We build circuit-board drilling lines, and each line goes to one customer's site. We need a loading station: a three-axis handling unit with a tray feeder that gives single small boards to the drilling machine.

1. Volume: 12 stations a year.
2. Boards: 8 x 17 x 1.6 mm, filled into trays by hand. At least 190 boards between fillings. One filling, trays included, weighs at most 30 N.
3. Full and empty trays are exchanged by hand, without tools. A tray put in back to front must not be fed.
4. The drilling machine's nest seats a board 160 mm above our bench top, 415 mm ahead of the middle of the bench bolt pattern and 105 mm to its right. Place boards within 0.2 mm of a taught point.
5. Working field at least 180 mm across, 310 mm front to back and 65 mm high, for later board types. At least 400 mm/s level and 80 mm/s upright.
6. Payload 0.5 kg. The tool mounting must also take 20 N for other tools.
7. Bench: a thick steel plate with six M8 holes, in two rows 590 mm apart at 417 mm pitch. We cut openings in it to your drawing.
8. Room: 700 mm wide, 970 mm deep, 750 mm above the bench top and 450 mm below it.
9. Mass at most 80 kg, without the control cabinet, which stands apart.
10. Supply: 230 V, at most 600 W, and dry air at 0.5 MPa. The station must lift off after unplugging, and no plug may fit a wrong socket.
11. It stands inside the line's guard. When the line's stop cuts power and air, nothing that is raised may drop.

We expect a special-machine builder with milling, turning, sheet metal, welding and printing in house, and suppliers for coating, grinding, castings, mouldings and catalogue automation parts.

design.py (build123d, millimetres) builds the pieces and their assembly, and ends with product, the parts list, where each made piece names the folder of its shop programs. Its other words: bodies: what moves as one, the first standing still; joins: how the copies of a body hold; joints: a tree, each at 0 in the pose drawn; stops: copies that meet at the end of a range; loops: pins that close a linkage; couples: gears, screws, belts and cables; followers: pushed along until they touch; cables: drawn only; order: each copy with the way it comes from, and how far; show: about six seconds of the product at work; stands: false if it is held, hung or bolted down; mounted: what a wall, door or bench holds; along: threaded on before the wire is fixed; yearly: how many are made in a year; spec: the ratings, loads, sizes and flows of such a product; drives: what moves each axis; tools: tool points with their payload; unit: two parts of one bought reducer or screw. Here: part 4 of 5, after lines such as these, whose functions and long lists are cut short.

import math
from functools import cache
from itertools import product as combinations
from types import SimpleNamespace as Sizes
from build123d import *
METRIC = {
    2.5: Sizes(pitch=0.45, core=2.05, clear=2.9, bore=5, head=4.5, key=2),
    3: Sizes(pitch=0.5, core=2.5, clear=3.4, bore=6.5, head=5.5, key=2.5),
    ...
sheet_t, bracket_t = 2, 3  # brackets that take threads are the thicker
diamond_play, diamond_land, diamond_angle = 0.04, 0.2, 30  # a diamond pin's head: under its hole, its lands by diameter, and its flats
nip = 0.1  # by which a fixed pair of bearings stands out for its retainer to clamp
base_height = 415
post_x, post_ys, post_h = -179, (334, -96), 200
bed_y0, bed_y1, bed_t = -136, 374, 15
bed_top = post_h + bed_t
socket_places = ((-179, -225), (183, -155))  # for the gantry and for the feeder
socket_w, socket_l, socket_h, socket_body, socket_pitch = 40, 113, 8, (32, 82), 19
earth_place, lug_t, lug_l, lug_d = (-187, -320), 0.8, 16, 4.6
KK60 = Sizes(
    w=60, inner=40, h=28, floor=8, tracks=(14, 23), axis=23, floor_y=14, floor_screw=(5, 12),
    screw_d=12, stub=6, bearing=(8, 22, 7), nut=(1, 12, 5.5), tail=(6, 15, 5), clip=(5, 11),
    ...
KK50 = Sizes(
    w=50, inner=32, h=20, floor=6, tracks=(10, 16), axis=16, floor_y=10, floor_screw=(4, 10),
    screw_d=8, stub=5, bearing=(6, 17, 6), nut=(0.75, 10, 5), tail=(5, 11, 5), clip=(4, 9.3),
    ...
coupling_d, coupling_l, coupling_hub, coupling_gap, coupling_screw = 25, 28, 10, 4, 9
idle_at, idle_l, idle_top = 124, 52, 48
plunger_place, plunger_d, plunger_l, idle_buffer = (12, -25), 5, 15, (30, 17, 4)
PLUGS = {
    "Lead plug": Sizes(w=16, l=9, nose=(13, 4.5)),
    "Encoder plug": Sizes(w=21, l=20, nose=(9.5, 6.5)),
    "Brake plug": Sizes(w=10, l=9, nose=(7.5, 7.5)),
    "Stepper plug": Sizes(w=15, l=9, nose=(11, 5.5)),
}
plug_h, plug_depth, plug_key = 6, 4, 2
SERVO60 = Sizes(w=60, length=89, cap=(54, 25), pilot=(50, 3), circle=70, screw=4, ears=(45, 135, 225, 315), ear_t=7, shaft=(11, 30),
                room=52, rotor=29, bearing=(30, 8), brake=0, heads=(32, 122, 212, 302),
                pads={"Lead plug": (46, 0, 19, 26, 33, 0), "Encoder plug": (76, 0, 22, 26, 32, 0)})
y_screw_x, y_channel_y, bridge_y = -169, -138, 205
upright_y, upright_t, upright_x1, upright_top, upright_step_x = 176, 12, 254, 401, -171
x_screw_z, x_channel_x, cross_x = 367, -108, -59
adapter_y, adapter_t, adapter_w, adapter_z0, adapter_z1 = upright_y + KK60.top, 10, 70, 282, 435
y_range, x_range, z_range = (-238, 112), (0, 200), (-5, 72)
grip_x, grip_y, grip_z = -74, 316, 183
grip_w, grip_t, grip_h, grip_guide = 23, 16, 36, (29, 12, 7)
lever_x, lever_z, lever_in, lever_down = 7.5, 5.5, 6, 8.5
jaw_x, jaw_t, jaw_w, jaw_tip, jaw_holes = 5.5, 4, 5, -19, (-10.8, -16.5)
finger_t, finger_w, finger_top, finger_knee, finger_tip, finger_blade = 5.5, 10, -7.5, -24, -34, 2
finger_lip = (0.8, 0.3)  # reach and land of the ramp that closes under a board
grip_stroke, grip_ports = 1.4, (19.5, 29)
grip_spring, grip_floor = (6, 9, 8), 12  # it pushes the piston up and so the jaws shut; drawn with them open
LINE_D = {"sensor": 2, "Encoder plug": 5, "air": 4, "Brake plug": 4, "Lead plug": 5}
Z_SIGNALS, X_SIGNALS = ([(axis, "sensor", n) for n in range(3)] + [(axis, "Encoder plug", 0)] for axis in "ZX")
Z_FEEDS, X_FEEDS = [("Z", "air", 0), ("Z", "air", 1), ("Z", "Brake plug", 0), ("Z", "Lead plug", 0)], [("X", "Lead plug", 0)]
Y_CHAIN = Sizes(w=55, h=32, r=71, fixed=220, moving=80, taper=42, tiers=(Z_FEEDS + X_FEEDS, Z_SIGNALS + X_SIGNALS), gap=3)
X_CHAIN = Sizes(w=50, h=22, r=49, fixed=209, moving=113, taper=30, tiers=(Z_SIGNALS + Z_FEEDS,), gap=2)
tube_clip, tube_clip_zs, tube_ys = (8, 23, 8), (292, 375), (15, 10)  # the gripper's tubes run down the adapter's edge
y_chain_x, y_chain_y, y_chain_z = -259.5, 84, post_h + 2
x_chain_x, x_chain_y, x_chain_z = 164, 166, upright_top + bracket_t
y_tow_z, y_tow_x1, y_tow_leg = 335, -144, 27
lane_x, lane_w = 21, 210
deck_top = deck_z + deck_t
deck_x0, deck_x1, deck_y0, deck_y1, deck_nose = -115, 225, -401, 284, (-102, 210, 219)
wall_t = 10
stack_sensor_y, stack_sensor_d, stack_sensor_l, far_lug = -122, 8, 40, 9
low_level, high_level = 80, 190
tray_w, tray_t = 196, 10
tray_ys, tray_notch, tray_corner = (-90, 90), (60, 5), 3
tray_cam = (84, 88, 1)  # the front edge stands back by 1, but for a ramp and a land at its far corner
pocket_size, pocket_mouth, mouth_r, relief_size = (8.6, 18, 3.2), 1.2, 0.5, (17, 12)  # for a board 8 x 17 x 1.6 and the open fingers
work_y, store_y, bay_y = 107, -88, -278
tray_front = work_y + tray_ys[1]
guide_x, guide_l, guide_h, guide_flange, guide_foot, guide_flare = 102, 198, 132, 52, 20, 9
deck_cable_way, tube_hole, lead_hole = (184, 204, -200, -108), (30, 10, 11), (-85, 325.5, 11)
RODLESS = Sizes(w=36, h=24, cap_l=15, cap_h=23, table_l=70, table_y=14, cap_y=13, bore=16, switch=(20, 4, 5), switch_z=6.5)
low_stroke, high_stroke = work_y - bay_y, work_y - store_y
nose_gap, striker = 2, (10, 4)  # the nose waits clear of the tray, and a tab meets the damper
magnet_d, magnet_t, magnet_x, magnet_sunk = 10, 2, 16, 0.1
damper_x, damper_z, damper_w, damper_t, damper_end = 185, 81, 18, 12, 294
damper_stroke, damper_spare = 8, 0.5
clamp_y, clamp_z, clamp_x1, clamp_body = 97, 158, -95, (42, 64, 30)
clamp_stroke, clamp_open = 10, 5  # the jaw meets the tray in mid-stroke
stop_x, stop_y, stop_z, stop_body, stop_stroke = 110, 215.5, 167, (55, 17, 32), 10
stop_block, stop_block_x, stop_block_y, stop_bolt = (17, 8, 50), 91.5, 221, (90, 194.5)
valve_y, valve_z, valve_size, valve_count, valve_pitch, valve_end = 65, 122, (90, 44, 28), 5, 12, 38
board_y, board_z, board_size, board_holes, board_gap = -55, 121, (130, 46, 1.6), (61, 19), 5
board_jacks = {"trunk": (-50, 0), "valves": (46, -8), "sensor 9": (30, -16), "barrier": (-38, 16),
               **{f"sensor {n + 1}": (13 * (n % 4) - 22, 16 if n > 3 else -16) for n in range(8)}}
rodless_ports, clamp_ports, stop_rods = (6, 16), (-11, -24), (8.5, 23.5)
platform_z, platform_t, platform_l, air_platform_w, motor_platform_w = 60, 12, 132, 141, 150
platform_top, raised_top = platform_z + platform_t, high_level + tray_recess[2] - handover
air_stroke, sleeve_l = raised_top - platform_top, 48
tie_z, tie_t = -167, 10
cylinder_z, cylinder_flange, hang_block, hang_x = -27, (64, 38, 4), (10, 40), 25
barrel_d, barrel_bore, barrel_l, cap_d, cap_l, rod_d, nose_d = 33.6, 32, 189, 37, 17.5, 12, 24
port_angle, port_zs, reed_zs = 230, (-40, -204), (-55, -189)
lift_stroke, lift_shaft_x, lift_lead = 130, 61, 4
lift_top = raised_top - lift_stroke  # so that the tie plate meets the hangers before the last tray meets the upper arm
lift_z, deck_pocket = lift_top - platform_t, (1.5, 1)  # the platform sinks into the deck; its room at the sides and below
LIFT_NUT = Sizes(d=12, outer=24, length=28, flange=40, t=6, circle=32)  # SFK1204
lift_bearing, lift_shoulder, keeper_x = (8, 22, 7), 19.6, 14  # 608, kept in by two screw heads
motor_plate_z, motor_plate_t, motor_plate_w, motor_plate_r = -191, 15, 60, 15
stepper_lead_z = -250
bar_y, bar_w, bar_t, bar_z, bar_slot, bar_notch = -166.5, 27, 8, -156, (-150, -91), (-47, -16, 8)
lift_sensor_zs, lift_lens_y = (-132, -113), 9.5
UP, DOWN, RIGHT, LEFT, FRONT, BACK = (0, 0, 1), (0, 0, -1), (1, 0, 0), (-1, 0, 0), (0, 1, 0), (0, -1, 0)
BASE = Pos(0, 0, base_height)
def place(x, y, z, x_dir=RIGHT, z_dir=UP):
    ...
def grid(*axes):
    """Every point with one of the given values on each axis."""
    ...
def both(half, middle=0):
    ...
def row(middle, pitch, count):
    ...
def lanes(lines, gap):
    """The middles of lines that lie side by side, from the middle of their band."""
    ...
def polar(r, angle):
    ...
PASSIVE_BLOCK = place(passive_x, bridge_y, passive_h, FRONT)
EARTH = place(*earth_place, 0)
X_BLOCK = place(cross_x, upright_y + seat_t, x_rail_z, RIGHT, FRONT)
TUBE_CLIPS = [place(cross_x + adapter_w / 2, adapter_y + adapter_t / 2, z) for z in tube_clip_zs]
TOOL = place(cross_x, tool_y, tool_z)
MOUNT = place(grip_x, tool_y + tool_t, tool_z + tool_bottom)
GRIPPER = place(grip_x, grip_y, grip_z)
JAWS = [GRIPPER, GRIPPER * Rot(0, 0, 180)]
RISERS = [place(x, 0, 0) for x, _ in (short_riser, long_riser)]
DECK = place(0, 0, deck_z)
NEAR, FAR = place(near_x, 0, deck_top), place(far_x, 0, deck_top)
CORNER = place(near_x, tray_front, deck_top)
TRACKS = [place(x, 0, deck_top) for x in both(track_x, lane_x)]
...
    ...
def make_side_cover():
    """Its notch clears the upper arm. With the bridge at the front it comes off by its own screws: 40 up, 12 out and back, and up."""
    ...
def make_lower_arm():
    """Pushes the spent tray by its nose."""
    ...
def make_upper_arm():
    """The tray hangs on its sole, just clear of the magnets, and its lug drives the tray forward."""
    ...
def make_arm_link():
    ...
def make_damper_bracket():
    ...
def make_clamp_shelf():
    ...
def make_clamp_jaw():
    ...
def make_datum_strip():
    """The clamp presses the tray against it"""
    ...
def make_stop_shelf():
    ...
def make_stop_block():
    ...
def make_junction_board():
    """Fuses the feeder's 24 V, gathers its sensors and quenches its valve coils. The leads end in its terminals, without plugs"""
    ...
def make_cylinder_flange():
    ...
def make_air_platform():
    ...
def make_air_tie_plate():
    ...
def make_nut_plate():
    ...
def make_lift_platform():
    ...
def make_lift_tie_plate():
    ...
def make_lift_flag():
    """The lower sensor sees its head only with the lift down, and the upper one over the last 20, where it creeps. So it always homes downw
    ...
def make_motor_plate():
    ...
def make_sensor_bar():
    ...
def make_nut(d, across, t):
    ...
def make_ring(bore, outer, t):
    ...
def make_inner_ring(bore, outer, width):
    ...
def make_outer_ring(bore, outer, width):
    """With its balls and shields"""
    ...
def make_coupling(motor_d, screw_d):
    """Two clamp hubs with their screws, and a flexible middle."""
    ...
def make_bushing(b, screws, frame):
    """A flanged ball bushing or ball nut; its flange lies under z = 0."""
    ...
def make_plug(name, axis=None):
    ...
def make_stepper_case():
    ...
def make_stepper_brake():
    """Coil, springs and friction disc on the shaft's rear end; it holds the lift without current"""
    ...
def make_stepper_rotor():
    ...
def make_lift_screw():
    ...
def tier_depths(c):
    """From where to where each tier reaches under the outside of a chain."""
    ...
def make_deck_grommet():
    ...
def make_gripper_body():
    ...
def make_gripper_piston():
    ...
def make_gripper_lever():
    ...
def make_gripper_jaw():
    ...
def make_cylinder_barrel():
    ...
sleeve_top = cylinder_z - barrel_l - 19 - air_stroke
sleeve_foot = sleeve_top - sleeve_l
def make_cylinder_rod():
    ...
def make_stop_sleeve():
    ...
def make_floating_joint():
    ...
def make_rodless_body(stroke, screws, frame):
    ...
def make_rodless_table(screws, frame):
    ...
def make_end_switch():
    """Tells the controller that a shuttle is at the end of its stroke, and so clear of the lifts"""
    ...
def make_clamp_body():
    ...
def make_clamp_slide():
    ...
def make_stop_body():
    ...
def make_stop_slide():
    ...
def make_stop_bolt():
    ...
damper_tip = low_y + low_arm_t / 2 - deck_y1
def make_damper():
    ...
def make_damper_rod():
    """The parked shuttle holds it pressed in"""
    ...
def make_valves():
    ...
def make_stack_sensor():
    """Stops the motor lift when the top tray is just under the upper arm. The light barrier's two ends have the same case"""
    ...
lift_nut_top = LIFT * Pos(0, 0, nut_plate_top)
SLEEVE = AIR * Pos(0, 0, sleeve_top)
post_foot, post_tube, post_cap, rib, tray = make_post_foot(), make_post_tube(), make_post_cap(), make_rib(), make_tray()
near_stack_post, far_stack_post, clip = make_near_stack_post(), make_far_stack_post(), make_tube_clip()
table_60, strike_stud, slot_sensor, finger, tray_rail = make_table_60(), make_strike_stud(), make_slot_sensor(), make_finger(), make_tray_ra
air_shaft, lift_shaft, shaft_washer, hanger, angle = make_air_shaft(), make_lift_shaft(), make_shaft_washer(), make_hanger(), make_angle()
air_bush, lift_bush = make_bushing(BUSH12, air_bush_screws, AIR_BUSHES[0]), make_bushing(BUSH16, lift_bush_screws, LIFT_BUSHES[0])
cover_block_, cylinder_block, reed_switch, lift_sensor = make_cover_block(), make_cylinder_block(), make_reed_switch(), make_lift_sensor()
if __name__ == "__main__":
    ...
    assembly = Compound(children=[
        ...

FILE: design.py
        TOOL * make_tool_plate(),  # Tool plate-1
        MOUNT * make_gripper_mount(),  # Gripper mount-1
        GRIPPER * make_gripper_body(),  # Gripper body-1
        GRIPPER * make_gripper_piston(),  # Gripper piston-1
        GRIPPER * Pos(0, 0, grip_floor) * make_ring(*grip_spring),  # Gripper spring-1
        *[s * make_gripper_lever() for s in JAWS],  # Gripper lever
        *[s * make_gripper_jaw() for s in JAWS],  # Gripper jaw
        *[s * finger for s in JAWS],  # Finger
        RISERS[0] * make_short_riser(),  # Short riser-1
        RISERS[1] * make_long_riser(),  # Long riser-1
        DECK * make_deck(),  # Deck-1
        DECK * make_deck_grommet(),  # Deck grommet-1
        NEAR * make_near_wall(),  # Near wall-1
        FAR * make_far_wall(),  # Far wall-1
        CORNER * make_corner_post(),  # Corner post-1
        *[s * tray_rail for s in TRACKS],  # Tray rail
        *[s * near_stack_post for s in NEAR_POSTS],  # Near stack post
        *[s * far_stack_post for s in FAR_POSTS],  # Far stack post
        STACK_SENSOR * make_stack_sensor(),  # Stack sensor-1
        BARRIER[0] * make_stack_sensor(),  # Barrier emitter-1
        BARRIER[1] * make_stack_sensor(),  # Barrier receiver-1
        *[s * Pos(0, 0, wall_t) * make_nut(stack_sensor_d, 13, 4) for s in [STACK_SENSOR, *BARRIER]],  # Stack sensor nut
        GUIDES[0] * make_near_guide(),  # Near guide-1
        GUIDES[1] * make_far_guide(),  # Far guide-1
        COVER * make_side_cover(),  # Side cover-1
        *[s * cover_block_ for s in COVER_BLOCKS],  # Cover block
        *[s * tray for s in TRAYS],  # Tray
        *[s * strike_stud for s in STUDS],  # Strike stud
        LOW_TABLE * make_rodless_body(low_stroke, low_screws, LOW_TABLE),  # Lower cylinder-1
        LOW_TABLE * make_rodless_table(low_arm_screws, LOW_TABLE),  # Lower carriage-1
        HIGH_TABLE * make_rodless_body(high_stroke, high_screws, HIGH_TABLE),  # Upper cylinder-1
        HIGH_TABLE * make_rodless_table(link_screws, HIGH_TABLE),  # Upper carriage-1
        LOW_ARM * make_lower_arm(),  # Lower arm-1
        HIGH_ARM * make_upper_arm(),  # Upper arm-1
        LINK * make_arm_link(),  # Arm link-1
        *[s * make_ring(0, magnet_d, magnet_t) for s in MAGNETS],  # Upper magnet
        *[s * make_end_switch() for s in LOW_SWITCHES],  # Lower switch
        *[s * make_end_switch() for s in HIGH_SWITCHES],  # Upper switch
        DAMPER_BRACKET * make_damper_bracket(),  # Damper bracket-1
        DAMPER * make_damper(),  # Damper-1
        DAMPER * make_damper_rod(),  # Damper rod-1
        DAMPER * make_nut(10, 16, 5),  # Damper nut-1
        SHELF * make_clamp_shelf(),  # Clamp shelf-1
        CLAMP * make_clamp_body(),  # Clamp cylinder-1
        CLAMP * make_clamp_slide(),  # Clamp slide-1
        CLAMP_JAW * make_clamp_jaw(),  # Clamp jaw-1
        DATUM * make_datum_strip(),  # Datum strip-1
        STOP * make_stop_shelf(),  # Stop shelf-1
        STOP * make_stop_body(),  # Stop cylinder-1
        STOP * make_stop_slide(),  # Stop slide-1
        STOP_BLOCK * make_stop_block(),  # Stop block-1
        STOP_BOLT * make_stop_bolt(),  # Stop bolt-1
        STOP_BOLT * Pos(0, 0, stop_block_y + stop_block[1] - tray_front) * make_nut(6, 10, 3.2),  # Stop nut-1
        VALVES * make_valves(),  # Valve manifold-1
        BOARD * make_junction_board(),  # Junction board-1
        *[BOARD * Pos(x, y, -board_gap) * make_ring(3.2, 6, board_gap) for x, y in grid(both(board_holes[0]), both(board_holes[1]))],  # Board spacer
        *[s * air_bush for s in AIR_BUSHES],  # Air bushing
        *[place(x, y, tie_z + tie_t) * air_shaft for x, y in air_shaft_places],  # Air shaft
        AIR_PLATFORM * make_air_platform(),  # Air platform-1
        AIR_TIE * make_air_tie_plate(),  # Air tie plate-1
        *[s * cylinder_block for s in HANG_BLOCKS],  # Cylinder block
        CYLINDER * make_cylinder_flange(),  # Cylinder flange-1
        CYLINDER * make_cylinder_barrel(),  # Lift cylinder-1
        AIR * make_cylinder_rod(),  # Lift rod-1
        CYLINDER * Pos(0, 0, cylinder_flange[2]) * make_nut(nose_d, 32, 7),  # Nose nut-1
        SLEEVE * make_stop_sleeve(),  # Stop sleeve-1
        AIR * make_floating_joint(),  # Floating joint-1
        *[AIR * Pos(0, 0, z) * make_nut(10, 16, 5) for z in (5, platform_z - 5, sleeve_foot - 5)],  # Rod nut
        *[s * reed_switch for s in REEDS],  # Reed switch
        *[s * hanger for s in HANGERS],  # Hanger
        *[s * angle for s in ANGLES],  # Angle
        NUT_PLATE * make_nut_plate(),  # Nut plate-1
        *[s * lift_bush for s in LIFT_BUSHES],  # Lift bushing
        lift_nut_top * make_bushing(LIFT_NUT, lift_nut_screws, lift_nut_top),  # Lift ball nut-1
        LIFT * make_lift_screw(),  # Lift ball screw-1
        *[place(x, y, tie_z + tie_t) * lift_shaft for x, y in lift_shaft_places],  # Lift shaft
        LIFT_PLATFORM * make_lift_platform(),  # Lift platform-1
        LIFT_PLATFORM * make_inner_ring(*lift_bearing),  # Lift inner ring-1
        LIFT_PLATFORM * make_outer_ring(*lift_bearing),  # Lift outer ring-1
        LIFT_PLATFORM * Pos(0, 0, lift_bearing[2]) * make_nut(8, 13, 4),  # Lift lock nut-1
        LIFT_TIE * make_lift_tie_plate(),  # Lift tie plate-1
        LIFT_FLAG * make_lift_flag(),  # Lift flag-1
        *[place(x, y, motor_plate_z + motor_plate_t) * shaft_washer for x, y in lift_shaft_places],  # Shaft washer
        MOTOR_PLATE * make_motor_plate(),  # Motor plate-1
        MOTOR_PLATE * make_stepper_case(),  # Stepper case-1
        MOTOR_PLATE * make_stepper_rotor(),  # Stepper rotor-1
        MOTOR_PLATE * make_stepper_brake(),  # Stepper brake-1
        STEPPER_PLUG * make_plug("Stepper plug"),  # Stepper plug-1
        MOTOR_PLATE * Pos(0, 0, lift_coupling_z) * Rot(0, 0, 180) * make_coupling(8, KK60.stub),  # Lift coupling-1
        SENSOR_BAR * make_sensor_bar(),  # Sensor bar-1
        *[s * lift_sensor for s in LIFT_SENSORS],  # Lift sensor
        *[s * Pos(-bar_t, 0, 0) * Rot(0, -90, 0) * make_nut(3, 5.5, 2.4) for s in LIFT_SENSORS],  # Sensor nut
        *fitted("Button screw M3x5"),  # Button screw M3x5
        *fitted("Button screw M3x6"),  # Button screw M3x6
        *fitted("Button screw M3x8"),  # Button screw M3x8
        *fitted("Button screw M3x10"),  # Button screw M3x10
        *fitted("Button screw M3x16"),  # Button screw M3x16
        *fitted("Button screw M4x8"),  # Button screw M4x8
        *fitted("Button screw M4x10"),  # Button screw M4x10
        *fitted("Button screw M4x12"),  # Button screw M4x12
        *fitted("Button screw M5x10"),  # Button screw M5x10
        *fitted("Button screw M5x12"),  # Button screw M5x12
        *fitted("Cap screw M2.5x5"),  # Cap screw M2.5x5
        *fitted("Cap screw M2.5x6"),  # Cap screw M2.5x6
        *fitted("Cap screw M3x8"),  # Cap screw M3x8
        *fitted("Cap screw M3x10"),  # Cap screw M3x10
        *fitted("Cap screw M3x12"),  # Cap screw M3x12
        *fitted("Cap screw M3x16"),  # Cap screw M3x16
        *fitted("Cap screw M3x20"),  # Cap screw M3x20
        *fitted("Cap screw M3x25"),  # Cap screw M3x25
        *fitted("Cap screw M4x8"),  # Cap screw M4x8
        *fitted("Cap screw M4x10"),  # Cap screw M4x10
        *fitted("Cap screw M4x12"),  # Cap screw M4x12
        *fitted("Cap screw M4x16"),  # Cap screw M4x16
        *fitted("Cap screw M4x20"),  # Cap screw M4x20
        *fitted("Cap screw M4x25"),  # Cap screw M4x25
        *fitted("Cap screw M4x30"),  # Cap screw M4x30
        *fitted("Cap screw M5x10"),  # Cap screw M5x10
        *fitted("Cap screw M5x12"),  # Cap screw M5x12
        *fitted("Cap screw M5x16"),  # Cap screw M5x16
        *fitted("Cap screw M5x20"),  # Cap screw M5x20
        *fitted("Cap screw M5x25"),  # Cap screw M5x25
        *fitted("Cap screw M6x14"),  # Cap screw M6x14
        *fitted("Cap screw M6x16"),  # Cap screw M6x16
        *fitted("Cap screw M6x20"),  # Cap screw M6x20
        *fitted("Cap screw M8x16"),  # Cap screw M8x16
        *fitted("Cap screw M8x20"),  # Cap screw M8x20
        *fitted("Diamond pin 3x10"),  # Diamond pin 3x10
        *fitted("Diamond pin 3x16"),  # Diamond pin 3x16
        *fitted("Diamond pin 4x12"),  # Diamond pin 4x12
        *fitted("Dowel 3x10"),  # Dowel 3x10
        *fitted("Dowel 3x16"),  # Dowel 3x16
        *fitted("Dowel 4x12"),  # Dowel 4x12
        *fitted("Dowel 5x12"),  # Dowel 5x12
        *fitted("Dowel 6x20"),  # Dowel 6x20
        *fitted("Flat screw M3x10"),  # Flat screw M3x10
        *fitted("Flat screw M5x20"),  # Flat screw M5x20
        *fitted("Flat screw M8x20"),  # Flat screw M8x20
        *fitted("Flat screw M8x25"),  # Flat screw M8x25
    ])

# ---------------------------------------------------------------- product

WHITE, CREAM, YELLOW, GREEN, MINT = "#fcfcfc", "#fffdec", "#ffffcc", "#d2f5b4", "#ccffdd"
ICE, CYAN, BLUE, LILAC, ORCHID, PINK = "#e2ffff", "#c4ffff", "#cceeff", "#d6c2e6", "#efc8ff", "#ffccff"
BLUSH, ROSE, SALMON, PEACH = "#ffe6ff", "#ffbfd8", "#ffc0b2", "#fbdcb8"
PLATE, SHEET, STEEL = "aluminium 6061-T6", "aluminium 5052-H32", "steel DC01"


def made(colour, *names, material=PLATE, finish="anodised", **more):
    return {n: {"folder": n.lower().replace(" ", "_"), "material": material, "finish": f"{colour} {finish}".strip(), **more} for n in names}


def bought(what, grams, finish, material="steel", **more):
    return {"bought": what, "grams": grams, "finish": finish, "material": material, **more}


def screwed(male, d, pitch, z0, z1):
    return [{"male": male, "d": d, "pitch": pitch, "from": [0, 0, z0], "to": [0, 0, z1]}]


def copies(piece, count):
    return [f"{piece}-{n + 1}" for n in range(count)]


def names(*items):
    """Copies, from names, lists of names and sets of screws."""
    return [n for item in items for n in ([item] if isinstance(item, str) else item.copies if isinstance(item, Fasteners) else names(*item))]


def put(what, way=None, travel=40, **more):
    return {"put": names(what), **({"from": list(way), "travel": travel} if way else {}), **more}


def group(name, way, travel, *steps):
    return [{"group": name, "steps": ordered(*steps)}, put("@" + name, way, travel)]


def ordered(*steps):
    return [s for step in steps for s in ([step.step()] if isinstance(step, Fasteners) else ordered(*step) if isinstance(step, list) else [step])]


def spot(frame, x=0, y=0, z=0):
    return [round(v, 3) for v in (frame * Pos(x, y, z)).position]


def module_pieces(m, colour, servo, servo_grams, channel_grams, slider_grams):
    k, unit = m.k, f"U-channel ball screw actuator KK{m.k.w}, screw {m.k.screw_d} x {m.lead}, {m.length} long"
    journal = screwed(True, k.bearing[0], k.nut[0], coupling_gap + coupling_l - k.housing_l - nip, 2 - k.boss)
    share = lambda part: round(servo_grams * part)
    pieces = {
        "channel": bought(unit, channel_grams, "#f0ffff paint", threads=m.housing_screws.threads(m.frame) + m.end_screws.threads(m.frame)),
        "slider": bought(unit, slider_grams, "steel", threads=m.table_screws.threads(m.table)),
        "ball screw": bought(unit, round(0.0062 * k.screw_d**2 * (m.length + 20)), "steel", threads=journal),
        "sensor rail": bought(unit, round(0.1 * m.length), f"{MINT} paint", "aluminium", threads=m.sensor_screws.threads(m.frame, m.sensor_y - k.w / 2)),
        "servo case": bought(servo, share(0.3), f"{colour} paint", "aluminium"),
        "servo stator": bought(servo, share(0.4), "copper"),
        "servo rotor": bought(servo, share(0.22), "steel"),
        "servo bearing": bought(servo, share(0.02), "steel"),
        "servo encoder": bought(servo, share(0.01), "green plastic", "FR4"),
        "coupling": bought(f"clamp coupling 25 x 28, bores {k.stub} and {m.servo.shaft[0]}", 30, "#eeffcc anodised", "aluminium"),
    }
    if m.servo.brake:
        pieces["servo brake"] = bought(servo, share(0.3), "blackened steel")
    if m is Y:
        return {f"Y {n}": p for n, p in pieces.items()} | {"Idle slider": pieces["slider"] | {"grams": 180}}
    return {f"{m.name} {n}": p for n, p in pieces.items()}


def size_pieces(k, fixed, tail):
    fixed = f"angular contact ball bearing {fixed} ({' x '.join(map(str, k.bearing))})"
    return {f"{n} {k.w}": p for n, p in {
        "Fixed inner ring": bought(fixed, k.bearing[0] - 4, "steel"),
        "Fixed outer ring": bought(fixed, k.bearing[0], "steel"),
        "Tail inner ring": {"bought": f"BEARING {tail}"},
        "Tail outer ring": {"bought": f"BEARING {tail}"},
        "Lock nut": bought(f"bearing lock nut M{k.bearing[0]} x {k.nut[0]}", 3, "blackened steel", threads=screwed(False, k.bearing[0], k.nut[0], 0, k.nut[2])),
        "Clip": {"bought": f"DIN6799 {k.clip[0]}"},
        "Buffer": bought(f"self-adhesive urethane buffer ring {k.buffer[0]} x {k.buffer[1]}", 1, "black rubber", "TPU"),
    }.items()}


def standard(s):
    if isinstance(s, Dowels):
        return f"ISO2338 {s.d}x{s.length}"
    return {"Cap": "ISO4762", "Button": "ISO7380", "Flat": "ISO10642"}[s.head] + f" M{s.size}x{s.length}"


def diamond_pin(s):
    head = f"head {s.d - diamond_play:g} x {s.length / 2:g} with lands {diamond_land * s.d:g}"
    return bought(f"hardened diamond locating pin, shank {s.d} m6 x {s.length / 2:g}, {head}", round(0.005 * s.d**2 * s.length, 1), "steel")


def sensors(m):
    return copies("Slot sensor", 9)[3 * MODULES.index(m):][:3]


def plugs(m):
    return m.own(*[plug.lower() for plug in m.plugs])


def servo_still(m):
    return m.own("servo case", "servo stator", "servo encoder") + copies(f"{m.name} servo bearing", 2) + (m.own("servo brake") if m.servo.brake else [])


def still(m):
    return names(m.own("channel", "sensor rail", "flange", "cover"), servo_still(m), plugs(m), sensors(m), [m.shared(n) for n in ("Motor housing", "End block", "Retainer", "Tail outer ring")],
                 m.shared("Fixed outer ring", 2), m.shared("Buffer", 2), m.floor_screws, m.housing_screws, m.end_screws, m.retainer_screws, m.flange_screws,
                 m.motor_screws, m.sensor_screws, m.cover_screws, m.housing_dowels, m.end_dowels)


def sliding(m):
    return names(m.own("slider"), m.shared("Table"), m.own("flag"), m.table_screws, m.dowels, m.flag_screws)


def turning(m):
    return names(m.own("ball screw", "coupling", "servo rotor"), m.shared("Fixed inner ring", 2), [m.shared(n) for n in ("Tail inner ring", "Collar", "Lock nut", "Clip")])


def module_joins(m):
    (coupling,), buffers = m.own("coupling"), m.shared("Buffer", 2)
    return [
        *[[coupling, shaft, "clamp"] for shaft in m.own("ball screw", "servo rotor")],
        *[[pin, *m.shared(piece), "press"] for pins, piece in ((m.dowels, "Table"), (m.housing_dowels, "Motor housing"), (m.end_dowels, "End block")) for pin in names(pins)],
        *[[plug, *m.own("servo case"), "press"] for plug in plugs(m)],
        [buffers[0], *m.shared("Retainer"), "glue"],
        [buffers[1], *m.shared("End block"), "glue"],
        [*m.shared("Tail outer ring"), *m.shared("End block"), "press"],
    ]


def module_steps(m):
    pairs, buffers = zip(m.shared("Fixed outer ring", 2), m.shared("Fixed inner ring", 2)), m.shared("Buffer", 2)
    unit = m.own("channel", "slider", "ball screw", "sensor rail") + (["Idle slider-1"] if m is Y else [])
    return ordered(
        group(f"{m.name} channel", m.up, 60, put(unit), put(sensors(m), m.side, 20), m.sensor_screws), m.floor_screws,
        group(f"{m.name} housing", m.back, 50, put(m.shared("Motor housing")), m.housing_dowels, *[put(pair, m.along, 20) for pair in pairs],
              put(m.shared("Retainer"), m.along, 10), m.retainer_screws, put(buffers[0], m.along, 10)),
        put(m.housing_screws, m.back, 70), put(m.shared("Collar"), m.back, 50), put(m.shared("Lock nut"), m.back, 45), put(m.own("coupling"), m.back, 40),
        put(m.own("flange"), m.back, 10), m.flange_screws, put([servo_still(m), m.own("servo rotor")], m.back, 35),
        put(m.motor_screws, m.back, m.servo.length + 10), put(plugs(m), m.up, 10),
        group(f"{m.name} end", m.along, 20, put(m.shared("End block")), m.end_dowels,
              put([m.shared("Tail outer ring"), m.shared("Tail inner ring")], m.along, 10), put(buffers[1], m.back, 10)),
        put(m.end_screws, m.along, 28), put(m.shared("Clip"), m.up, 12),
        group(f"{m.name} table", m.up, 40, put(m.shared("Table")), m.dowels, put(m.own("flag"), m.side, 10), m.flag_screws), m.table_screws,
        [put("Idle buffer-1", UP), put("Idle table-1", UP), idle_screws, put("Idle plunger-1", UP, 16)] if m is Y else [], put(m.own("cover"), m.up, 20), m.cover_screws)


def slide(name, on, moves, frame, axis, travel, **more):
    return {"name": name, "type": "slide", "on": on, "moves": moves, "at": spot(frame), "axis": list(axis), "range": list(travel), **more}


def spindle(name, on, frame, axis):
    return {"name": name, "type": "hinge", "on": on, "moves": name, "at": spot(frame), "axis": list(axis)}


def drive(joint, fixed, moving, rated, peak, speed, **more):
    return {"joint": joint, "by": [fixed, moving], "rated": round(rated), "peak": round(peak), "speed": speed, **more}


def screw_drive(m, torque):
    force = 0.9 * 2 * math.pi * torque * 1000 / m.lead  # 90 % efficient; 3000 rpm, and three times the torque at the peak
    return drive(m.name.lower(), *m.own("servo case", "servo rotor"), force, 3 * force, 50 * m.lead, brake=bool(m.servo.brake))


def air_drive(joint, fixed, moving, area, speed):
    return drive(joint, fixed, moving, 0.5 * area, 0.6 * area, speed)  # at 0.5 and 0.6 MPa

# Electrics and air, all. The cabinet holds the controller, three servo drives, the stepper drive, the 24 V supply and the
# safety relay, on 230 V behind a 6 A breaker. The station stands inside the line's guard, whose door switch and stop button cut all four drives,
# drop the brakes of Z and of the motor lift and vent the air; a pilot check valve then holds the air lift. Everything ends at the two sockets.
#   Protective earth: 2.5 mm2 from the gantry socket to a lug of its own on the base, and the fourth core of each motor cable to that motor's case.
#   200 V three-phase from each servo drive: Y 1.4 A (4.2 peak), X and Z 1.1 A (3.3 peak); 4 x 0.5 mm2 from the gantry socket to each power plug.
#   5 V 0.2 A from each servo drive to its encoder; shielded pairs from the gantry socket to each encoder plug.
#   24 V 0.3 A from the relay's brake output; 2 x 0.34 mm2 from the gantry socket through both chains to the Z brake.
#   24 V 0.2 A from the supply for nine slot sensors (two limits and home on each axis) and the light barrier's receiver, each lead to an input of the controller.
#   24 V 3 A a phase from the stepper drive, and 24 V 0.42 A from the relay for the brake; 4 x 0.5 and 2 x 0.25 mm2 in one cable from the feeder socket to the lift motor.
#   24 V 0.5 A from the feeder socket to the junction board: two lift sensors, the stack sensor, the light barrier's emitter, the air lift's two and the shuttles' four end switches,
#   and five valve coils, all on the controller's inputs and outputs. The stack sensor and the lower lift sensor are also the stepper drive's two limits,
#   and the lower shuttle's valve is fed only while both lifts show down. The upper shuttle leaves the stack only while the barrier's receiver sees light.
#   Air at 0.5 MPa: 6 mm to the manifold and two 4 mm tubes to each cylinder; the gripper's valve is in the cabinet, and its tubes run through both chains.
#   Without current that valve feeds the closing side, so that air left in the tubes cannot open the jaws against their spring.
POWER, SIGNAL, LEAD, TUBE = "black rubber", "dark grey rubber", "grey rubber", "#7fb8e8 plastic"


def cable(d, finish, *route):
    """A cable along straight runs with rounded corners. A name in the route says which body carries the corners after it;
    a fourth number is a corner's radius."""
    corners, body = [], "frame"
    for item in route:
        if isinstance(item, str):
            body = item
        else:
            corners.append((body, Vector(item[:3]) + BASE.position, item[3] if len(item) > 3 else 4 * d))
    ways = [(b[1] - a[1]).normalized() for a, b in zip(corners, corners[1:])]
    through = [(corners[0][0], corners[0][1], ways[0])]
    for (body, point, r), a, b in zip(corners[1:], ways, ways[1:]):
        back = r * math.tan(math.radians(a.get_angle(b) / 2))
        through += [(body, p, way) for p, way in ((point - a * back, a), (point + b * back, b))]
    through.append((corners[-1][0], corners[-1][1], ways[-1]))
    kept = [t for t, after in zip(through, through[1:]) if (t[1] - after[1]).length > 0.5] + through[-1:]
    return {"d": d, "finish": finish, "through": [[body, [round(v, 2) for v in p], [round(v, 3) for v in way]] for body, p, way in kept]}


def local(frame, x=0, y=0, z=0):
    return tuple((frame * Pos(x, y, z)).position - BASE.position)


def plug_side(m, plug, side):
    return local(m.plugs[plug], side * PLUGS[plug].w / 2, plug_h / 2)


def chain_lanes(c):
    """Each line's lane in a chain, and its radius in the bend."""
    return {line: (lane, c.r - sum(depths) / 2) for lines, depths in zip(c.tiers, tier_depths(c)) for line, lane in lanes(lines, c.gap).items()}


def lead_end(sensor, across=9, down=0):
    return local(sensor, 0, across, -down)


def gantry_cables():
    socket_x, socket_y = socket_places[0]
    finishes = {"sensor": LEAD, "Encoder plug": SIGNAL, "air": TUBE, "Brake plug": POWER, "Lead plug": POWER}
    in_y, in_x, on_arm = chain_lanes(Y_CHAIN), chain_lanes(X_CHAIN), y_tow_z + 3
    found = []
    for line, flat in lanes(Z_SIGNALS + Z_FEEDS + X_SIGNALS + X_FEEDS, 1).items():
        (axis, kind, n), (lane, r) = line, in_y[line]
        x, y, arm_x, turn_y = y_chain_x + lane, socket_y + flat, -172 - flat, y_chain_y - Y_CHAIN.moving - 50 + flat
        low, high = both(r, y_chain_z + Y_CHAIN.r)
        route = [(socket_x - 8, y, socket_h), (socket_x - 8, y, post_h - 4), (x, y, post_h - 4), (x, bed_y0 - 12, low),
                 (x, y_chain_y + r, low, r), "bridge", (x, y_chain_y + r, high, r), (x, turn_y, high), (arm_x, turn_y, on_arm)]
        if axis == "Z":
            lane, r = in_x[line]
            y, rise_x, (low, high) = x_chain_y - lane, -88 + lane, both(r, x_chain_z + X_CHAIN.r)
            route += [(arm_x, 70, on_arm), (rise_x, 112, low), (rise_x, y, low), (x_chain_x + r, y, low, r), "cross slide", (x_chain_x + r, y, high, r)]
            if kind == "sensor":
                end, side = lead_end(Z.sensors[n]), adapter_y + 7 - 3 * n
                route += [(end[0] - 1, y, high), (end[0] - 1, side, high), (end[0], side, end[2]), end]
            elif kind == "air":
                end, (down_x, down_y, _) = local(GRIPPER, grip_w / 2 + 5, 0, grip_ports[n]), local(TUBE_CLIPS[0], tube_clip[0] / 2, tube_ys[n])
                route += [(down_x, y, high), (down_x, down_y, high), (down_x, down_y, 250), "tool", (down_x, *end[1:]), end]
            else:
                end = plug_side(Z, kind, -1)
                route += [(cross_x, y, high), (cross_x, y, end[2]), (cross_x + 38, adapter_y, end[2]), (cross_x + 38, *end[1:]), end]
        elif kind == "sensor":
            end, hole_x, hole_z = lead_end(X.sensors[n], 3 + 2.5 * n), *lead_hole[:2]
            route += [(arm_x, 100, on_arm), (y_tow_x1 + 8, 112, on_arm), (hole_x, 125, end[2]), (hole_x, upright_y + 3, end[2], 7), (end[0], upright_y + 3, end[2]), end]
        else:
            end = plug_side(X, kind, -1)
            route += [(arm_x, 90, on_arm), (end[0], 150, upright_top), (*end[:2], upright_top), end]
        found.append(cable(LINE_D[kind], finishes[kind], *route))
    for n, plug in enumerate(Y.plugs):
        end, x, y = plug_side(Y, plug, 1), y_screw_x - SERVO60.w / 2 - 5, socket_y - 29 - 8 * n
        found.append(cable(LINE_D[plug], finishes[plug], (y_screw_x, y, socket_h), (y_screw_x, y, 130), (x, end[1] - 4, 185), (x, *end[1:]), end))
    for n, sensor in enumerate(Y.sensors):
        end, y = lead_end(sensor, 3 + 2.5 * n), socket_y + 30 + 3 * n
        found.append(cable(2, LEAD, (socket_x, y, socket_h), (socket_x, y, 170), (end[0], y + 20, bed_top + 2), (*end[:2], bed_top + 2), end))
    x, y, z = lug = local(EARTH, 0, lug_l, lug_d / 2 + 0.2)
    found.append(cable(3, "#9ccc30 plastic", (x, socket_y - 34, socket_h), (x, socket_y - 34, 32, 9.5), (x, y + 10, z), lug))
    x, y, z = end = local(BARRIER[1], z=stack_sensor_l)
    found.append(cable(2, LEAD, (socket_x + 11, socket_y + 25, socket_h), (socket_x + 11, socket_y + 25, 60), (x - 10, y, 60), (x - 10, y, z), end))
    return found


def feeder_cables():
    socket_x, socket_y = socket_places[1]
    way_x, floor = deck_cable_way[1] - 6, 3
    jack = lambda name: local(BOARD, *board_jacks[name], board_size[2] + 7)
    outlets = [[local(VALVES, x, y, valve_size[2] + 4) for y in both(8)] for x in row(0, valve_pitch, valve_count)]
    inlet, coils = (local(VALVES, x, 0, 18) for x in both(-valve_end))
    to_board = lambda y, name: [(way_x, y, 26), (way_x, y, jack(name)[2]), (way_x - 18, *jack(name)[1:]), jack(name)]
    found = [
        cable(7, SIGNAL, (way_x, socket_y, socket_h), (way_x, socket_y, 60), (way_x, *jack("trunk")[1:]), jack("trunk")),
        cable(6, TUBE, (way_x, socket_y + 12, socket_h), (way_x, socket_y + 12, 142), (way_x, inlet[1], 142), inlet),
        cable(4, SIGNAL, jack("valves"), (176, *jack("valves")[1:]), (176, *coils[1:]), coils),
        cable(6, POWER, (socket_x - 10, -188, socket_h), (socket_x - 10, -188, 34), (lane_x - 2, -188, 34), (lane_x - 2, -188, -160), "motor lift",
              (lane_x - 2, -188, stepper_lead_z, 45), local(STEPPER_PLUG, y=plug_h)),
        cable(2, LEAD, local(STACK_SENSOR, z=stack_sensor_l), (178, stack_sensor_y, stack_sensor_z), (178, stack_sensor_y, jack("sensor 9")[2]),
              (178, *jack("sensor 9")[1:]), jack("sensor 9")),
        cable(2, LEAD, local(BARRIER[0], z=stack_sensor_l), (174, barrier_y, barrier_z, 6), (174, barrier_y, jack("barrier")[2]),
              (174, *jack("barrier")[1:]), jack("barrier")),
    ]
    for n, z in enumerate(lift_sensor_zs):
        x, y = lane_x + 4, bar_y - 20
        found.append(cable(2, LEAD, (x, y, z), (x, y - 8, z, 7), (x + 5 - 4 * n, y - 8, 26 - 3 * n), *to_board(y - 5 + 3 * n, f"sensor {n + 1}")))
    (x0, y0, z0), (x1, y1, z1) = (local(reed, 26, 0, -39) for reed in REEDS)
    starts = ([(x0, y0, z0), (x0, y0, z0 - 10), (x0, y0 - 22, z0 - 10), (x0 - 8, y0 - 24, floor + 10)], [(x1, y1, z1), (x1, y1, -70), (x1 + 12, y1 - 26, -40), (x1 + 12, y1 - 26, floor + 10)])
    for n, start in enumerate(starts):
        found.append(cable(2, LEAD, *start, (way_x, 86 + 2 * n, floor), (way_x, -60, floor + 10), *to_board(-128 - 3 * n, f"sensor {n + 3}")))
    for n, way in enumerate((1, -1)):
        x, _, z = start = local(LOW_SWITCHES[n], way * RODLESS.switch[0] / 2)
        y, name = 4 * n - 104, f"sensor {n + 5}"
        found.append(cable(2, LEAD, start, (x, y, z), (way_x, y, z), *to_board(y, name)[1:]))
        x, _, z = start = local(HIGH_SWITCHES[n], way * RODLESS.switch[0] / 2)
        y, end = (-70, 16)[n], jack(f"sensor {n + 7}")
        found.append(cable(2, LEAD, start, (x, y, z, 7), (170, y, end[2] + 3), (170, *end[1:]), end))
    for n in range(2):
        port = local(HIGH_TABLE, -high_stroke - (RODLESS.table_l + RODLESS.cap_l) / 2, -RODLESS.w / 2 - 4, rodless_ports[n])
        a = outlets[0][n]
        found.append(cable(4, TUBE, a, (185, *a[1:]), (185, port[1], a[2] - 2), (*port[:2], a[2] - 2), port))
        port, a = local(LOW_TABLE, -low_stroke - (RODLESS.table_l + RODLESS.cap_l) / 2, -RODLESS.w / 2 - 4, rodless_ports[n]), outlets[1][n]
        found.append(cable(4, TUBE, a, (190, *a[1:]), (200, port[1], a[2]), (200, *port[1:]), port))
        port, a = local(STOP, stop_body[0] + 4, 0, stop_rods[n]), outlets[4][n]
        found.append(cable(4, TUBE, a, (192 - 5 * n, *a[1:]), (192 - 5 * n, port[1], a[2]), (192 - 5 * n, *port[1:]), port))
        for valve, y in ((2, 76 + 4.5 * n), (3, tube_hole[0] - 2.2 + 4.4 * n)):
            a, x, down = outlets[valve][n], way_x - 2 + 4.5 * (valve - 2), -115 - 5 * n
            route = [a, (x, *a[1:]), (x, down, a[2]), (x, down, 28 - 4.5 * n), (x, y, tube_hole[1])]
            if valve == 2:
                tip, bend = (local(AIR, *polar(r, port_angle), port_zs[n]) for r in (barrel_d / 2 + 7, 41 + 4.5 * n))
                route += [(*bend[:2], tube_hole[1]), bend, tip]
            else:
                port, out = local(CLAMP, clamp_ports[n], -clamp_body[1] / 2 - 4, clamp_body[2] - 5), deck_x0 - 15
                route += [(out, y, tube_hole[1]), (out, y, 130), (port[0], y, port[2]), port]
            found.append(cable(4, TUBE, *route))
    return found


cables = gantry_cables() + feeder_cables()

GRIPPER_UNIT = "parallel gripper (air finger cylinder), 10 mm bore, double acting, with a spring of 12 N at the piston that keeps it shut without air"
LIFT_CYLINDER = "double-rod air cylinder 32 x 125, adjustable stroke, with two 24 V reed switches on band clamps"
LOW_CYLINDER, HIGH_CYLINDER = (f"guided rodless air cylinder 16 x {s}, with air cushions at both ends and two 24 V end switches" for s in (low_stroke, high_stroke))
CLAMP_CYLINDER, STOP_CYLINDER = f"compact guided air cylinder 16 x {clamp_stroke}", f"twin-rod air cylinder 10 x {stop_stroke}"
STEPPER, LIFT_SET = "stepper motor NEMA 23, 76 long, 1.8 N m, 24 V 3 A, with a spring-applied brake behind it, 0.5 N m, 24 V 10 W", "ball screw set SFK1204, 12 x 4"
DAMPER_UNIT = f"hydraulic shock absorber M10 x 1, stroke {damper_stroke}, with return spring"
magnets = copies("Upper magnet", 2)
studs = [copies("Strike stud", 4)[n:n + 2] for n in (0, 2)]
z_clear = {"z": z_range[1]}
idle_range = (nip + KK60.retainer[2] + KK60.buffer[1] + idle_l / 2 - idle_at, Y.at - (KK60.slider_l + idle_l) / 2 - idle_buffer[2] - idle_at)
tray_range = (bay_y - guide_l / 2 + sheet_t - work_y - tray_ys[0], tray_cam[2])
tray_gone = {"spent tray": nose_gap - low_stroke}
pick_z = high_level + tray_t - pocket_size[2] - sum(finger_lip) - grip_z - finger_tip

product = {
    "name": "Three-axis gantry station with tray feeder",
    "yearly": 12,
    "pieces": {
        **made(CREAM, "Base plate", "Short riser", "Nut plate", "Hanger", "Air tie plate", "Lift tie plate"),
        **made(GREEN, "Post foot", "Post tube", "Post cap", material="mild steel S235", finish="paint"),
        **made(YELLOW, "Bed plate", "Bridge plate", "Stop block", "X flange"),
        **made(WHITE, "Passive frame", "Motor housing 60", "End block 60", "Table 60", "Idle table", "Y flange", "Z flange", "Gripper mount", "Upper arm",
               "Air platform", "Lift platform", "Clamp shelf", "Tray rail", "Cover block", "Datum strip", "Rail seat"),
        **made(LILAC, "Upright", "Deck", "Arm link"),
        **made(PINK, "Rib", "Adapter", "Rail spacer", "Cylinder flange", "Shaft washer"),
        **made(BLUSH, "Damper bracket", threads=[{"male": False, "d": 10, "pitch": 1, "from": [0, 0, damper_z - deck_top], "to": [0, -damper_t, damper_z - deck_top]}]),
        **made(ICE, "Block spacer", "Tool plate", "Lower arm", "Motor housing 50", "End block 50", "Motor plate"),
        **made(GREEN, "Table 50"), **made(MINT, "Corner post"), **made(CYAN, "Long riser"),
        **made(BLUE, "Far wall", threads=[{"male": False, "d": stack_sensor_d, "pitch": 1, "from": [0, stack_sensor_y, stack_sensor_z - deck_top],
                                           "to": [wall_t, stack_sensor_y, stack_sensor_z - deck_top]},
                                          {"male": False, "d": stack_sensor_d, "pitch": 1, "from": [0, barrier_y, barrier_z - deck_top],
                                           "to": [wall_t, barrier_y, barrier_z - deck_top]}]),
        **made(YELLOW, "Near wall", threads=[{"male": False, "d": stack_sensor_d, "pitch": 1, "from": [0, barrier_y, barrier_z - deck_top],
                                              "to": [-wall_t, barrier_y, barrier_z - deck_top]}]),
        **made(BLUE, "Clamp jaw"),
        **made(SALMON, "Stop shelf"), **made("#ffe2dc", "Cylinder block"), **made(PEACH, "Angle", "Sensor bar"),
        **made(WHITE, "Y cover", material=SHEET), **made(ORCHID, "X cover", material=SHEET), **made(PINK, "Z cover", "X chain tray", material=SHEET),
        **made(CREAM, "Near guide", material=SHEET), **made(ICE, "Far guide", material=SHEET), **made(SALMON, "Side cover", material=SHEET),
        **made(WHITE, "Y chain tray", "Y tow arm", material=STEEL, finish="paint"), **made(GREEN, "X tow arm", material=STEEL, finish="paint"),
        **made(PINK, "Screw guard", "Y flag", "X flag", "Z flag", material=STEEL, finish="paint"),
        **made("", "Retainer 60", "Retainer 50", "Collar 60", "Collar 50", material="steel C45", finish="blackened steel"),
        **made("", "Strike stud", material="mild steel S235", finish="blackened steel"),
        **made("", "Finger", material="stainless steel 304", finish="stainless steel"),
        **made("#f8ffe4", "Air shaft", material="hardened shaft steel", finish="steel"), **made("#a8ffc8", "Lift shaft", material="hardened shaft steel", finish="steel"),
        **made(PINK, "Tray", material="acetal (POM)", finish="plastic"),
        **made("green", "Junction board", material="FR4", finish="plastic"),
        **made(WHITE, "Near stack post", "Far stack post", "Lift flag"),
        **module_pieces(Y, "#e2ffcc", "AC servo motor 60 mm, 200 V 200 W, 0.64 N m, 17 bit encoder, sockets coded A", 900, 3000, 330),
        **module_pieces(X, BLUSH, "AC servo motor 40 mm, 200 V 100 W, 0.32 N m, 17 bit encoder, sockets coded B", 500, 1800, 330),
        **module_pieces(Z, CYAN, "AC servo motor 40 mm, 200 V 100 W, 0.32 N m, 17 bit encoder, 24 V brake, sockets coded C", 530, 600, 190),
        **size_pieces(KK60, 708, 696), **size_pieces(KK50, 706, 685),
        **{f"{m.name} lead plug": bought(f"keyed latching servo power connector, 4 poles, 250 V 5 A, coding {code}", 3, "#fff4d8 plastic", "PBT")
           for m, code in zip(MODULES, "ABC")},
        **{f"{m.name} encoder plug": bought(f"keyed latching encoder connector, 9 poles, shielded, 30 V 1 A, coding {code}", 5, f"{WHITE} plastic", "PBT")
           for m, code in zip(MODULES, "ABC")},
        "Z brake plug": bought("keyed latching brake connector, 2 poles, 60 V 2 A", 2, f"{PEACH} plastic", "PBT"),
        "Stepper plug": bought("keyed latching stepper connector, 6 poles, 60 V 5 A", 3, "#fff4d8 plastic", "PBT"),
        "Idle plunger": bought("spring plunger M5 with acetal pin, 15 N", 1.5, "blackened steel", threads=screwed(True, plunger_d, METRIC[plunger_d].pitch, 2, plunger_l)),
        "Idle buffer": bought(f"self-adhesive urethane buffer pad {' x '.join(map(str, idle_buffer))}, slotted", 1.5, "black rubber", "TPU"),
        "Tube clip": bought("screw-on clip for two 4 mm tubes", 1, "white plastic", "PA6"),
        "Slot sensor": bought("slot photo sensor 24 V NPN with lead", 5, f"{YELLOW} plastic", "PBT"),
        "Passive rail": bought("profile guide rail size 20, 560 long", 1240, "#d8ffff steel"),
        "Passive block": bought("guide block size 20, 44 wide", 300, f"{YELLOW} paint", threads=spacer_screws.threads(PASSIVE_BLOCK)),
        "X rail": bought("profile guide rail size 15, 280 long", 400, f"{ROSE} steel"),
        "X block": bought("guide block size 15, 34 wide", 180, f"{YELLOW} paint", threads=x_block_screws.threads(X_BLOCK)),
        "Y chain": bought("cable chain 55 x 32, radius 55, with shelf, dividers, end links and tie combs", 330, f"{WHITE} plastic", "PA6"),
        "X chain": bought("cable chain 50 x 22, radius 38, with dividers, end links and tie combs", 190, "#fff6ff plastic", "PA6"),
        "Socket": bought("modular bulkhead connector, 400 V 16 A, with signal and air modules, coding A", 120, "grey paint", "aluminium"),
        "Feeder socket": bought("modular bulkhead connector, 400 V 16 A, with signal and air modules, coding B", 120, "grey paint", "aluminium"),
        "Earth lug": bought("toothed ring terminal M5, crimped, for the protective earth", 2, "copper", "copper"),
        "Deck grommet": bought("self-adhesive edge grommet for 15 mm plate, cut to length", 5, "black rubber", "rubber"),
        "Gripper body": bought(GRIPPER_UNIT, 42, "#e0daf0 anodised", "aluminium"),
        "Gripper piston": bought(GRIPPER_UNIT, 5, "steel"),
        "Gripper spring": bought(GRIPPER_UNIT, 1, "steel"),
        "Gripper lever": bought(GRIPPER_UNIT, 0.5, "steel"),
        "Gripper jaw": bought(GRIPPER_UNIT, 4, "steel", threads=finger_screws[0].threads(GRIPPER, jaw_t)),
        "Lower cylinder": bought(LOW_CYLINDER, 560, "aluminium", "aluminium"),
        "Lower carriage": bought(LOW_CYLINDER, 90, f"{LILAC} anodised", "aluminium", threads=low_arm_screws.threads(LOW_TABLE)),
        "Upper cylinder": bought(HIGH_CYLINDER, 360, "aluminium", "aluminium"),
        "Upper carriage": bought(HIGH_CYLINDER, 90, f"{LILAC} anodised", "aluminium", threads=link_screws.threads(HIGH_TABLE)),
        "Lower switch": bought(LOW_CYLINDER, 3, "black plastic", "PA6"),
        "Upper switch": bought(HIGH_CYLINDER, 3, "black plastic", "PA6"),
        "Upper magnet": {"bought": f"MAGNET {magnet_d}x{magnet_t}"},
        "Damper": bought(DAMPER_UNIT, 25, f"{BLUSH} steel", threads=screwed(True, 10, 1, -50, damper_end - deck_y1)),
        "Damper rod": bought(DAMPER_UNIT, 4, "steel"),
        "Damper nut": {"bought": "ISO4035 M10x1"},
        "Clamp cylinder": bought(CLAMP_CYLINDER, 200, f"{WHITE} anodised", "aluminium"),
        "Clamp slide": bought(CLAMP_CYLINDER, 110, "steel", threads=clamp_jaw_screws.threads(CLAMP, 6)),
        "Stop cylinder": bought(STOP_CYLINDER, 70, "#ccdcff anodised", "aluminium", threads=stop_screws.threads(STOP)),
        "Stop slide": bought(STOP_CYLINDER, 45, "steel", threads=stop_block_screws.threads(STOP)),
        "Stop bolt": bought("stop bolt M6 with urethane head 24", 16, f"{WHITE} plastic", threads=screwed(True, 6, 1, 6, 58)),
        "Stop nut": {"bought": "ISO4035 M6"},
        "Valve manifold": bought("manifold of five 5/2 solenoid valves 24 V 0.5 W, with throttles and a pilot check valve", 320, f"{WHITE} plastic", "aluminium"),
        "Board spacer": bought("nylon spacer 3.2 x 6 x 5", 0.1, "white plastic", "PA6"),
        "Air bushing": bought("flanged linear ball bushing LMF12L", 110, f"{PEACH} steel"),
        "Lift bushing": bought("flanged linear ball bushing LMF16", 120, "steel"),
        "Lift cylinder": bought(LIFT_CYLINDER, 330, "#ffb8ec steel", threads=screwed(True, nose_d, 2, 0, 12)),
        "Lift rod": bought(LIFT_CYLINDER, 420, f"{BLUSH} steel", threads=screwed(True, 10, 1.25, -5, 20) + screwed(True, 10, 1.25, -base_height, sleeve_top - 3)),
        "Nose nut": bought("cylinder nose nut M24 x 2", 22, "zinc steel", threads=screwed(False, nose_d, 2, 0, 7)),
        "Stop sleeve": bought("stroke adjusting sleeve M10 x 1.25 with bumper", 75, "#ffb8e0 steel", threads=screwed(False, 10, 1.25, -sleeve_l, -3)),
        "Floating joint": bought("floating joint M10 x 1.25", 110, "#ffb8e0 steel", threads=screwed(False, 10, 1.25, 10, 22) + screwed(True, 10, 1.25, 49, platform_top - 1)),
        "Rod nut": {"bought": "ISO4035 M10x1.25"},
        "Reed switch": bought(LIFT_CYLINDER, 8, f"{BLUSH} plastic", "PA6", threads=reed_screws[0].threads(REEDS[0])),
        "Lift ball nut": bought(LIFT_SET, 100, "steel"),
        "Lift ball screw": bought(LIFT_SET, 190, "steel", threads=screwed(True, 8, 1, lift_z + lift_bearing[2] - 1, lift_top - 0.3)),
        "Lift inner ring": {"bought": "BEARING 608"},
        "Lift outer ring": {"bought": "BEARING 608"},
        "Lift lock nut": {"bought": "ISO4035 M8x1"},
        "Stepper case": bought(STEPPER, 780, "#ffd8ff paint"),
        "Stepper rotor": bought(STEPPER, 300, "steel"),
        "Stepper brake": bought(STEPPER, 400, "blackened steel"),
        "Lift coupling": bought("clamp coupling 25 x 28, bores 6 and 8", 30, "aluminium", "aluminium"),
        "Lift sensor": bought("flat side-looking photo sensor, 2 to 10 mm, 24 V NPN with lead", 8, f"{BLUSH} plastic", "PBT"),
        "Stack sensor": bought("barrel photo sensor M8 x 1, 2 to 20 mm, small spot, 24 V NPN with lead", 12, "steel", threads=screwed(True, stack_sensor_d, 1, 0, stack_sensor_l - 8)),
        "Stack sensor nut": {"bought": "ISO4035 M8x1"},
        **{f"Barrier {end}": bought(f"{end} of a through-beam photo sensor M8 x 1, beam 4 wide, range 300 mm, 24 V NPN with lead", 12, "steel",
                                    threads=screwed(True, stack_sensor_d, 1, 0, stack_sensor_l - 8)) for end in ("emitter", "receiver")},
        "Sensor nut": {"bought": "ISO4032 M3"},
        **{s.piece: diamond_pin(s) if isinstance(s, DiamondPin) else {"bought": standard(s)} for s in Fasteners.sets},
    },
    "bodies": {
        "frame": ["Base plate-1"],
        "bridge": names(sliding(Y), still(X), "Passive block-1", "Block spacer-1", "Bridge plate-1", "Upright-1", copies("Rib", 2), "Rail seat-1", "X rail-1",
                        "Screw guard-1", "Y tow arm-1", "Y chain-1", "X chain tray-1", bridge_screws, spacer_screws, upright_screws, rib_foot_screws,
                        rib_back_screws, x_rail_screws, guard_screws, y_tow_screws, y_moving_screws, x_tray_screws, x_fixed_screws),
        "cross slide": names(sliding(X), still(Z), "X block-1", "Rail spacer-1", "Adapter-1", "X tow arm-1", "X chain-1", copies("Tube clip", 2),
                             tube_clip_screws, x_block_screws, x_spacer_screws, adapter_screws, x_tow_screws, x_moving_screws),
        "tool": names(sliding(Z), "Tool plate-1", "Gripper mount-1", "Gripper body-1", "Gripper spring-1", tool_screws, mount_screws, mount_dowels, gripper_screws),
        **{f"{m.name.lower()} screw": turning(m) for m in MODULES},
        "idle carriage": names("Idle slider-1", "Idle table-1", "Idle plunger-1", "Idle buffer-1", idle_screws),
        "grip piston": ["Gripper piston-1"],
        **{f"lever {n}": [f"Gripper lever-{n}"] for n in (1, 2)},
        **{f"jaw {n}": names(f"Gripper jaw-{n}", f"Finger-{n}", finger_screws[n - 1]) for n in (1, 2)},
        "air lift": names("Lift rod-1", "Stop sleeve-1", "Floating joint-1", copies("Rod nut", 3), "Air platform-1", "Air tie plate-1", copies("Air shaft", 4),
                          air_top_screws, air_tie_screws, air_pins),
        "motor lift": names("Lift platform-1", "Lift outer ring-1", "Lift tie plate-1", "Motor plate-1", "Stepper case-1", "Stepper brake-1", "Stepper plug-1", "Lift flag-1", copies("Lift shaft", 2),
                            copies("Shaft washer", 2), lift_top_screws, motor_plate_screws, stepper_screws, keeper_screws, lift_flag_screws, lift_pins),
        "lift screw": ["Lift ball screw-1", "Lift inner ring-1", "Lift lock nut-1", "Lift coupling-1", "Stepper rotor-1"],
        "lower shuttle": names("Lower carriage-1", "Lower arm-1", low_arm_screws),
        "upper shuttle": names("Upper carriage-1", "Arm link-1", "Upper arm-1", magnets, link_screws, high_arm_screws, high_arm_dowels, "Tray-2", studs[1]),
        "spent tray": names("Tray-1", studs[0]),
        "damper": ["Damper rod-1"],
        "clamp": names("Clamp slide-1", "Clamp jaw-1", clamp_jaw_screws),
        "stop": names("Stop slide-1", "Stop block-1", "Stop bolt-1", "Stop nut-1", stop_block_screws),
    },
    "joins": [
        *[[f"Post tube-{n}", f"Post {end}-{n}", "weld"] for n in (1, 2) for end in ("foot", "cap")],  # MAG fillets
        *[join for m in MODULES for join in module_joins(m)],
        *[[pin, piece, "press"] for pins, piece in (
            (post_dowels, "Base plate-1"), (deck_dowels.copies[0], "Short riser-1"), (deck_dowels.copies[1], "Long riser-1"), (mount_dowels, "Gripper mount-1"),
            (air_pins, "Air platform-1"), (lift_pins, "Lift platform-1"), (high_arm_dowels, "Arm link-1"), (studs[0], "Tray-1"), (studs[1], "Tray-2"),
        ) for pin in names(pins)],
        *[[magnet, "Upper arm-1", "glue"] for magnet in magnets],
        *[[stud, magnet, "magnet"] for stud, magnet in zip(studs[1], magnets)],
        ["Idle buffer-1", "Idle slider-1", "glue"],
        *[["Lift coupling-1", shaft, "clamp"] for shaft in ("Lift ball screw-1", "Stepper rotor-1")],
        ["Lift outer ring-1", "Lift platform-1", "press"],
        ["Stepper plug-1", "Stepper case-1", "press"],  # this and the servos' plugs are pushed in and latch
        ["Deck grommet-1", "Deck-1", "glue"],
        *[[switch, "Lift cylinder-1", "clamp"] for switch in copies("Reed switch", 2)],
    ],

    "joints": [
        # The tool is raised before it travels. Every pocket lies ahead of the upper arm, so the way up and forward is always free
        slide("y", "frame", "bridge", Y.on_axis(Y.at), FRONT, y_range, flexes="Y chain-1", after={**z_clear, "idle": idle_range[0]}),
        slide("x", "bridge", "cross slide", X.on_axis(X.at), RIGHT, x_range, flexes="X chain-1", after=z_clear),
        slide("z", "cross slide", "tool", Z.on_axis(Z.at), UP, z_range),
        *[spindle(f"{m.name.lower()} screw", on, m.retainer, m.along) for m, on in zip(MODULES, ("frame", "bridge", "cross slide"))],
        # A spare slider without a nut. The bridge's first, slow run pushes it by its buffer to the motor end, where its plunger keeps it
        slide("idle", "frame", "idle carriage", Y.on_axis(idle_at), FRONT, idle_range, holds_by=["Idle plunger-1", "Y channel-1"]),
        slide("grip", "tool", "grip piston", GRIPPER * Pos(0, 0, 23), UP, (0, grip_stroke)),
        *[spindle(f"lever {n + 1}", "tool", jaw * Pos(lever_x, 0, lever_z), way_of(jaw, FRONT)) | {"range": [0, 14]} for n, jaw in enumerate(JAWS)],
        *[slide(f"jaw {n + 1}", "tool", f"jaw {n + 1}", jaw * Pos(lever_x, 0, -2.5), way_of(jaw, LEFT), (0, 2)) for n, jaw in enumerate(JAWS)],
        slide("air lift", "frame", "air lift", AIR, UP, (0, air_stroke), after=tray_gone),
        slide("motor lift", "frame", "motor lift", LIFT, UP, (0, lift_stroke)),
        spindle("lift screw", "motor lift", LIFT_PLATFORM, UP),
        slide("lower shuttle", "frame", "lower shuttle", LOW_TABLE * Pos(0, 0, 10), FRONT, (-low_stroke, 0), after=tray_gone),
        slide("upper shuttle", "frame", "upper shuttle", HIGH_TABLE * Pos(0, 0, 10), FRONT, (-high_stroke, 0), after={"clamp": -clamp_open}),
        slide("damper", "frame", "damper", DAMPER * Pos(0, 0, damper_tip + 15), FRONT, (-damper_stroke, damper_spare)),
        slide("spent tray", "frame", "spent tray", TRAYS[0], FRONT, tray_range, lifts_off=True),  # it lies on the rails, and the lower shuttle pushes it
        slide("clamp", "frame", "clamp", CLAMP * Pos(-20, 0, 15), RIGHT, (-clamp_open, 0)),  # as far as the tray; without one it goes as far again
        slide("stop", "frame", "stop", STOP * Pos(10, 0, stop_rods[0]), RIGHT, (0, stop_stroke)),  # its head stops the tray, then runs up the tray's cam and sets it back on the pins
    ],
    "stops": [
        {"joint": "idle", "at": idle_range[0], "between": ["Idle slider-1", "Buffer 60-1"]},
        {"joint": "idle", "at": idle_range[1], "between": ["Idle buffer-1", "Y slider-1"]},
        {"joint": "spent tray", "at": tray_range[0], "between": ["Tray-1", "Near guide-1"]},
        {"joint": "spent tray", "at": tray_range[1], "between": ["Tray-1", "Corner post-1"]},
        {"joint": "motor lift", "at": lift_stroke, "between": ["Lift tie plate-1", "Hanger-1"]},
        {"joint": "clamp", "at": 0, "between": ["Clamp jaw-1", "Tray-2"]},
        {"joint": "air lift", "at": air_stroke, "between": ["Stop sleeve-1", "Lift cylinder-1"]},  # set so that the platform stops just under the hanging tray
    ],
    "followers": [{"joint": "damper", "between": ["Damper rod-1", "Lower arm-1"], "toward": -1}],
    "loops": [
        {"between": [body, f"lever {n + 1}"], "type": "slot", "at": spot(jaw, x, 0, z), "axis": list(FRONT), "along": list(along)}
        for n, jaw in enumerate(JAWS)
        for body, x, z, along in (("grip piston", lever_x - lever_in, lever_z, RIGHT), (f"jaw {n + 1}", lever_x, lever_z - lever_down, UP))
    ],
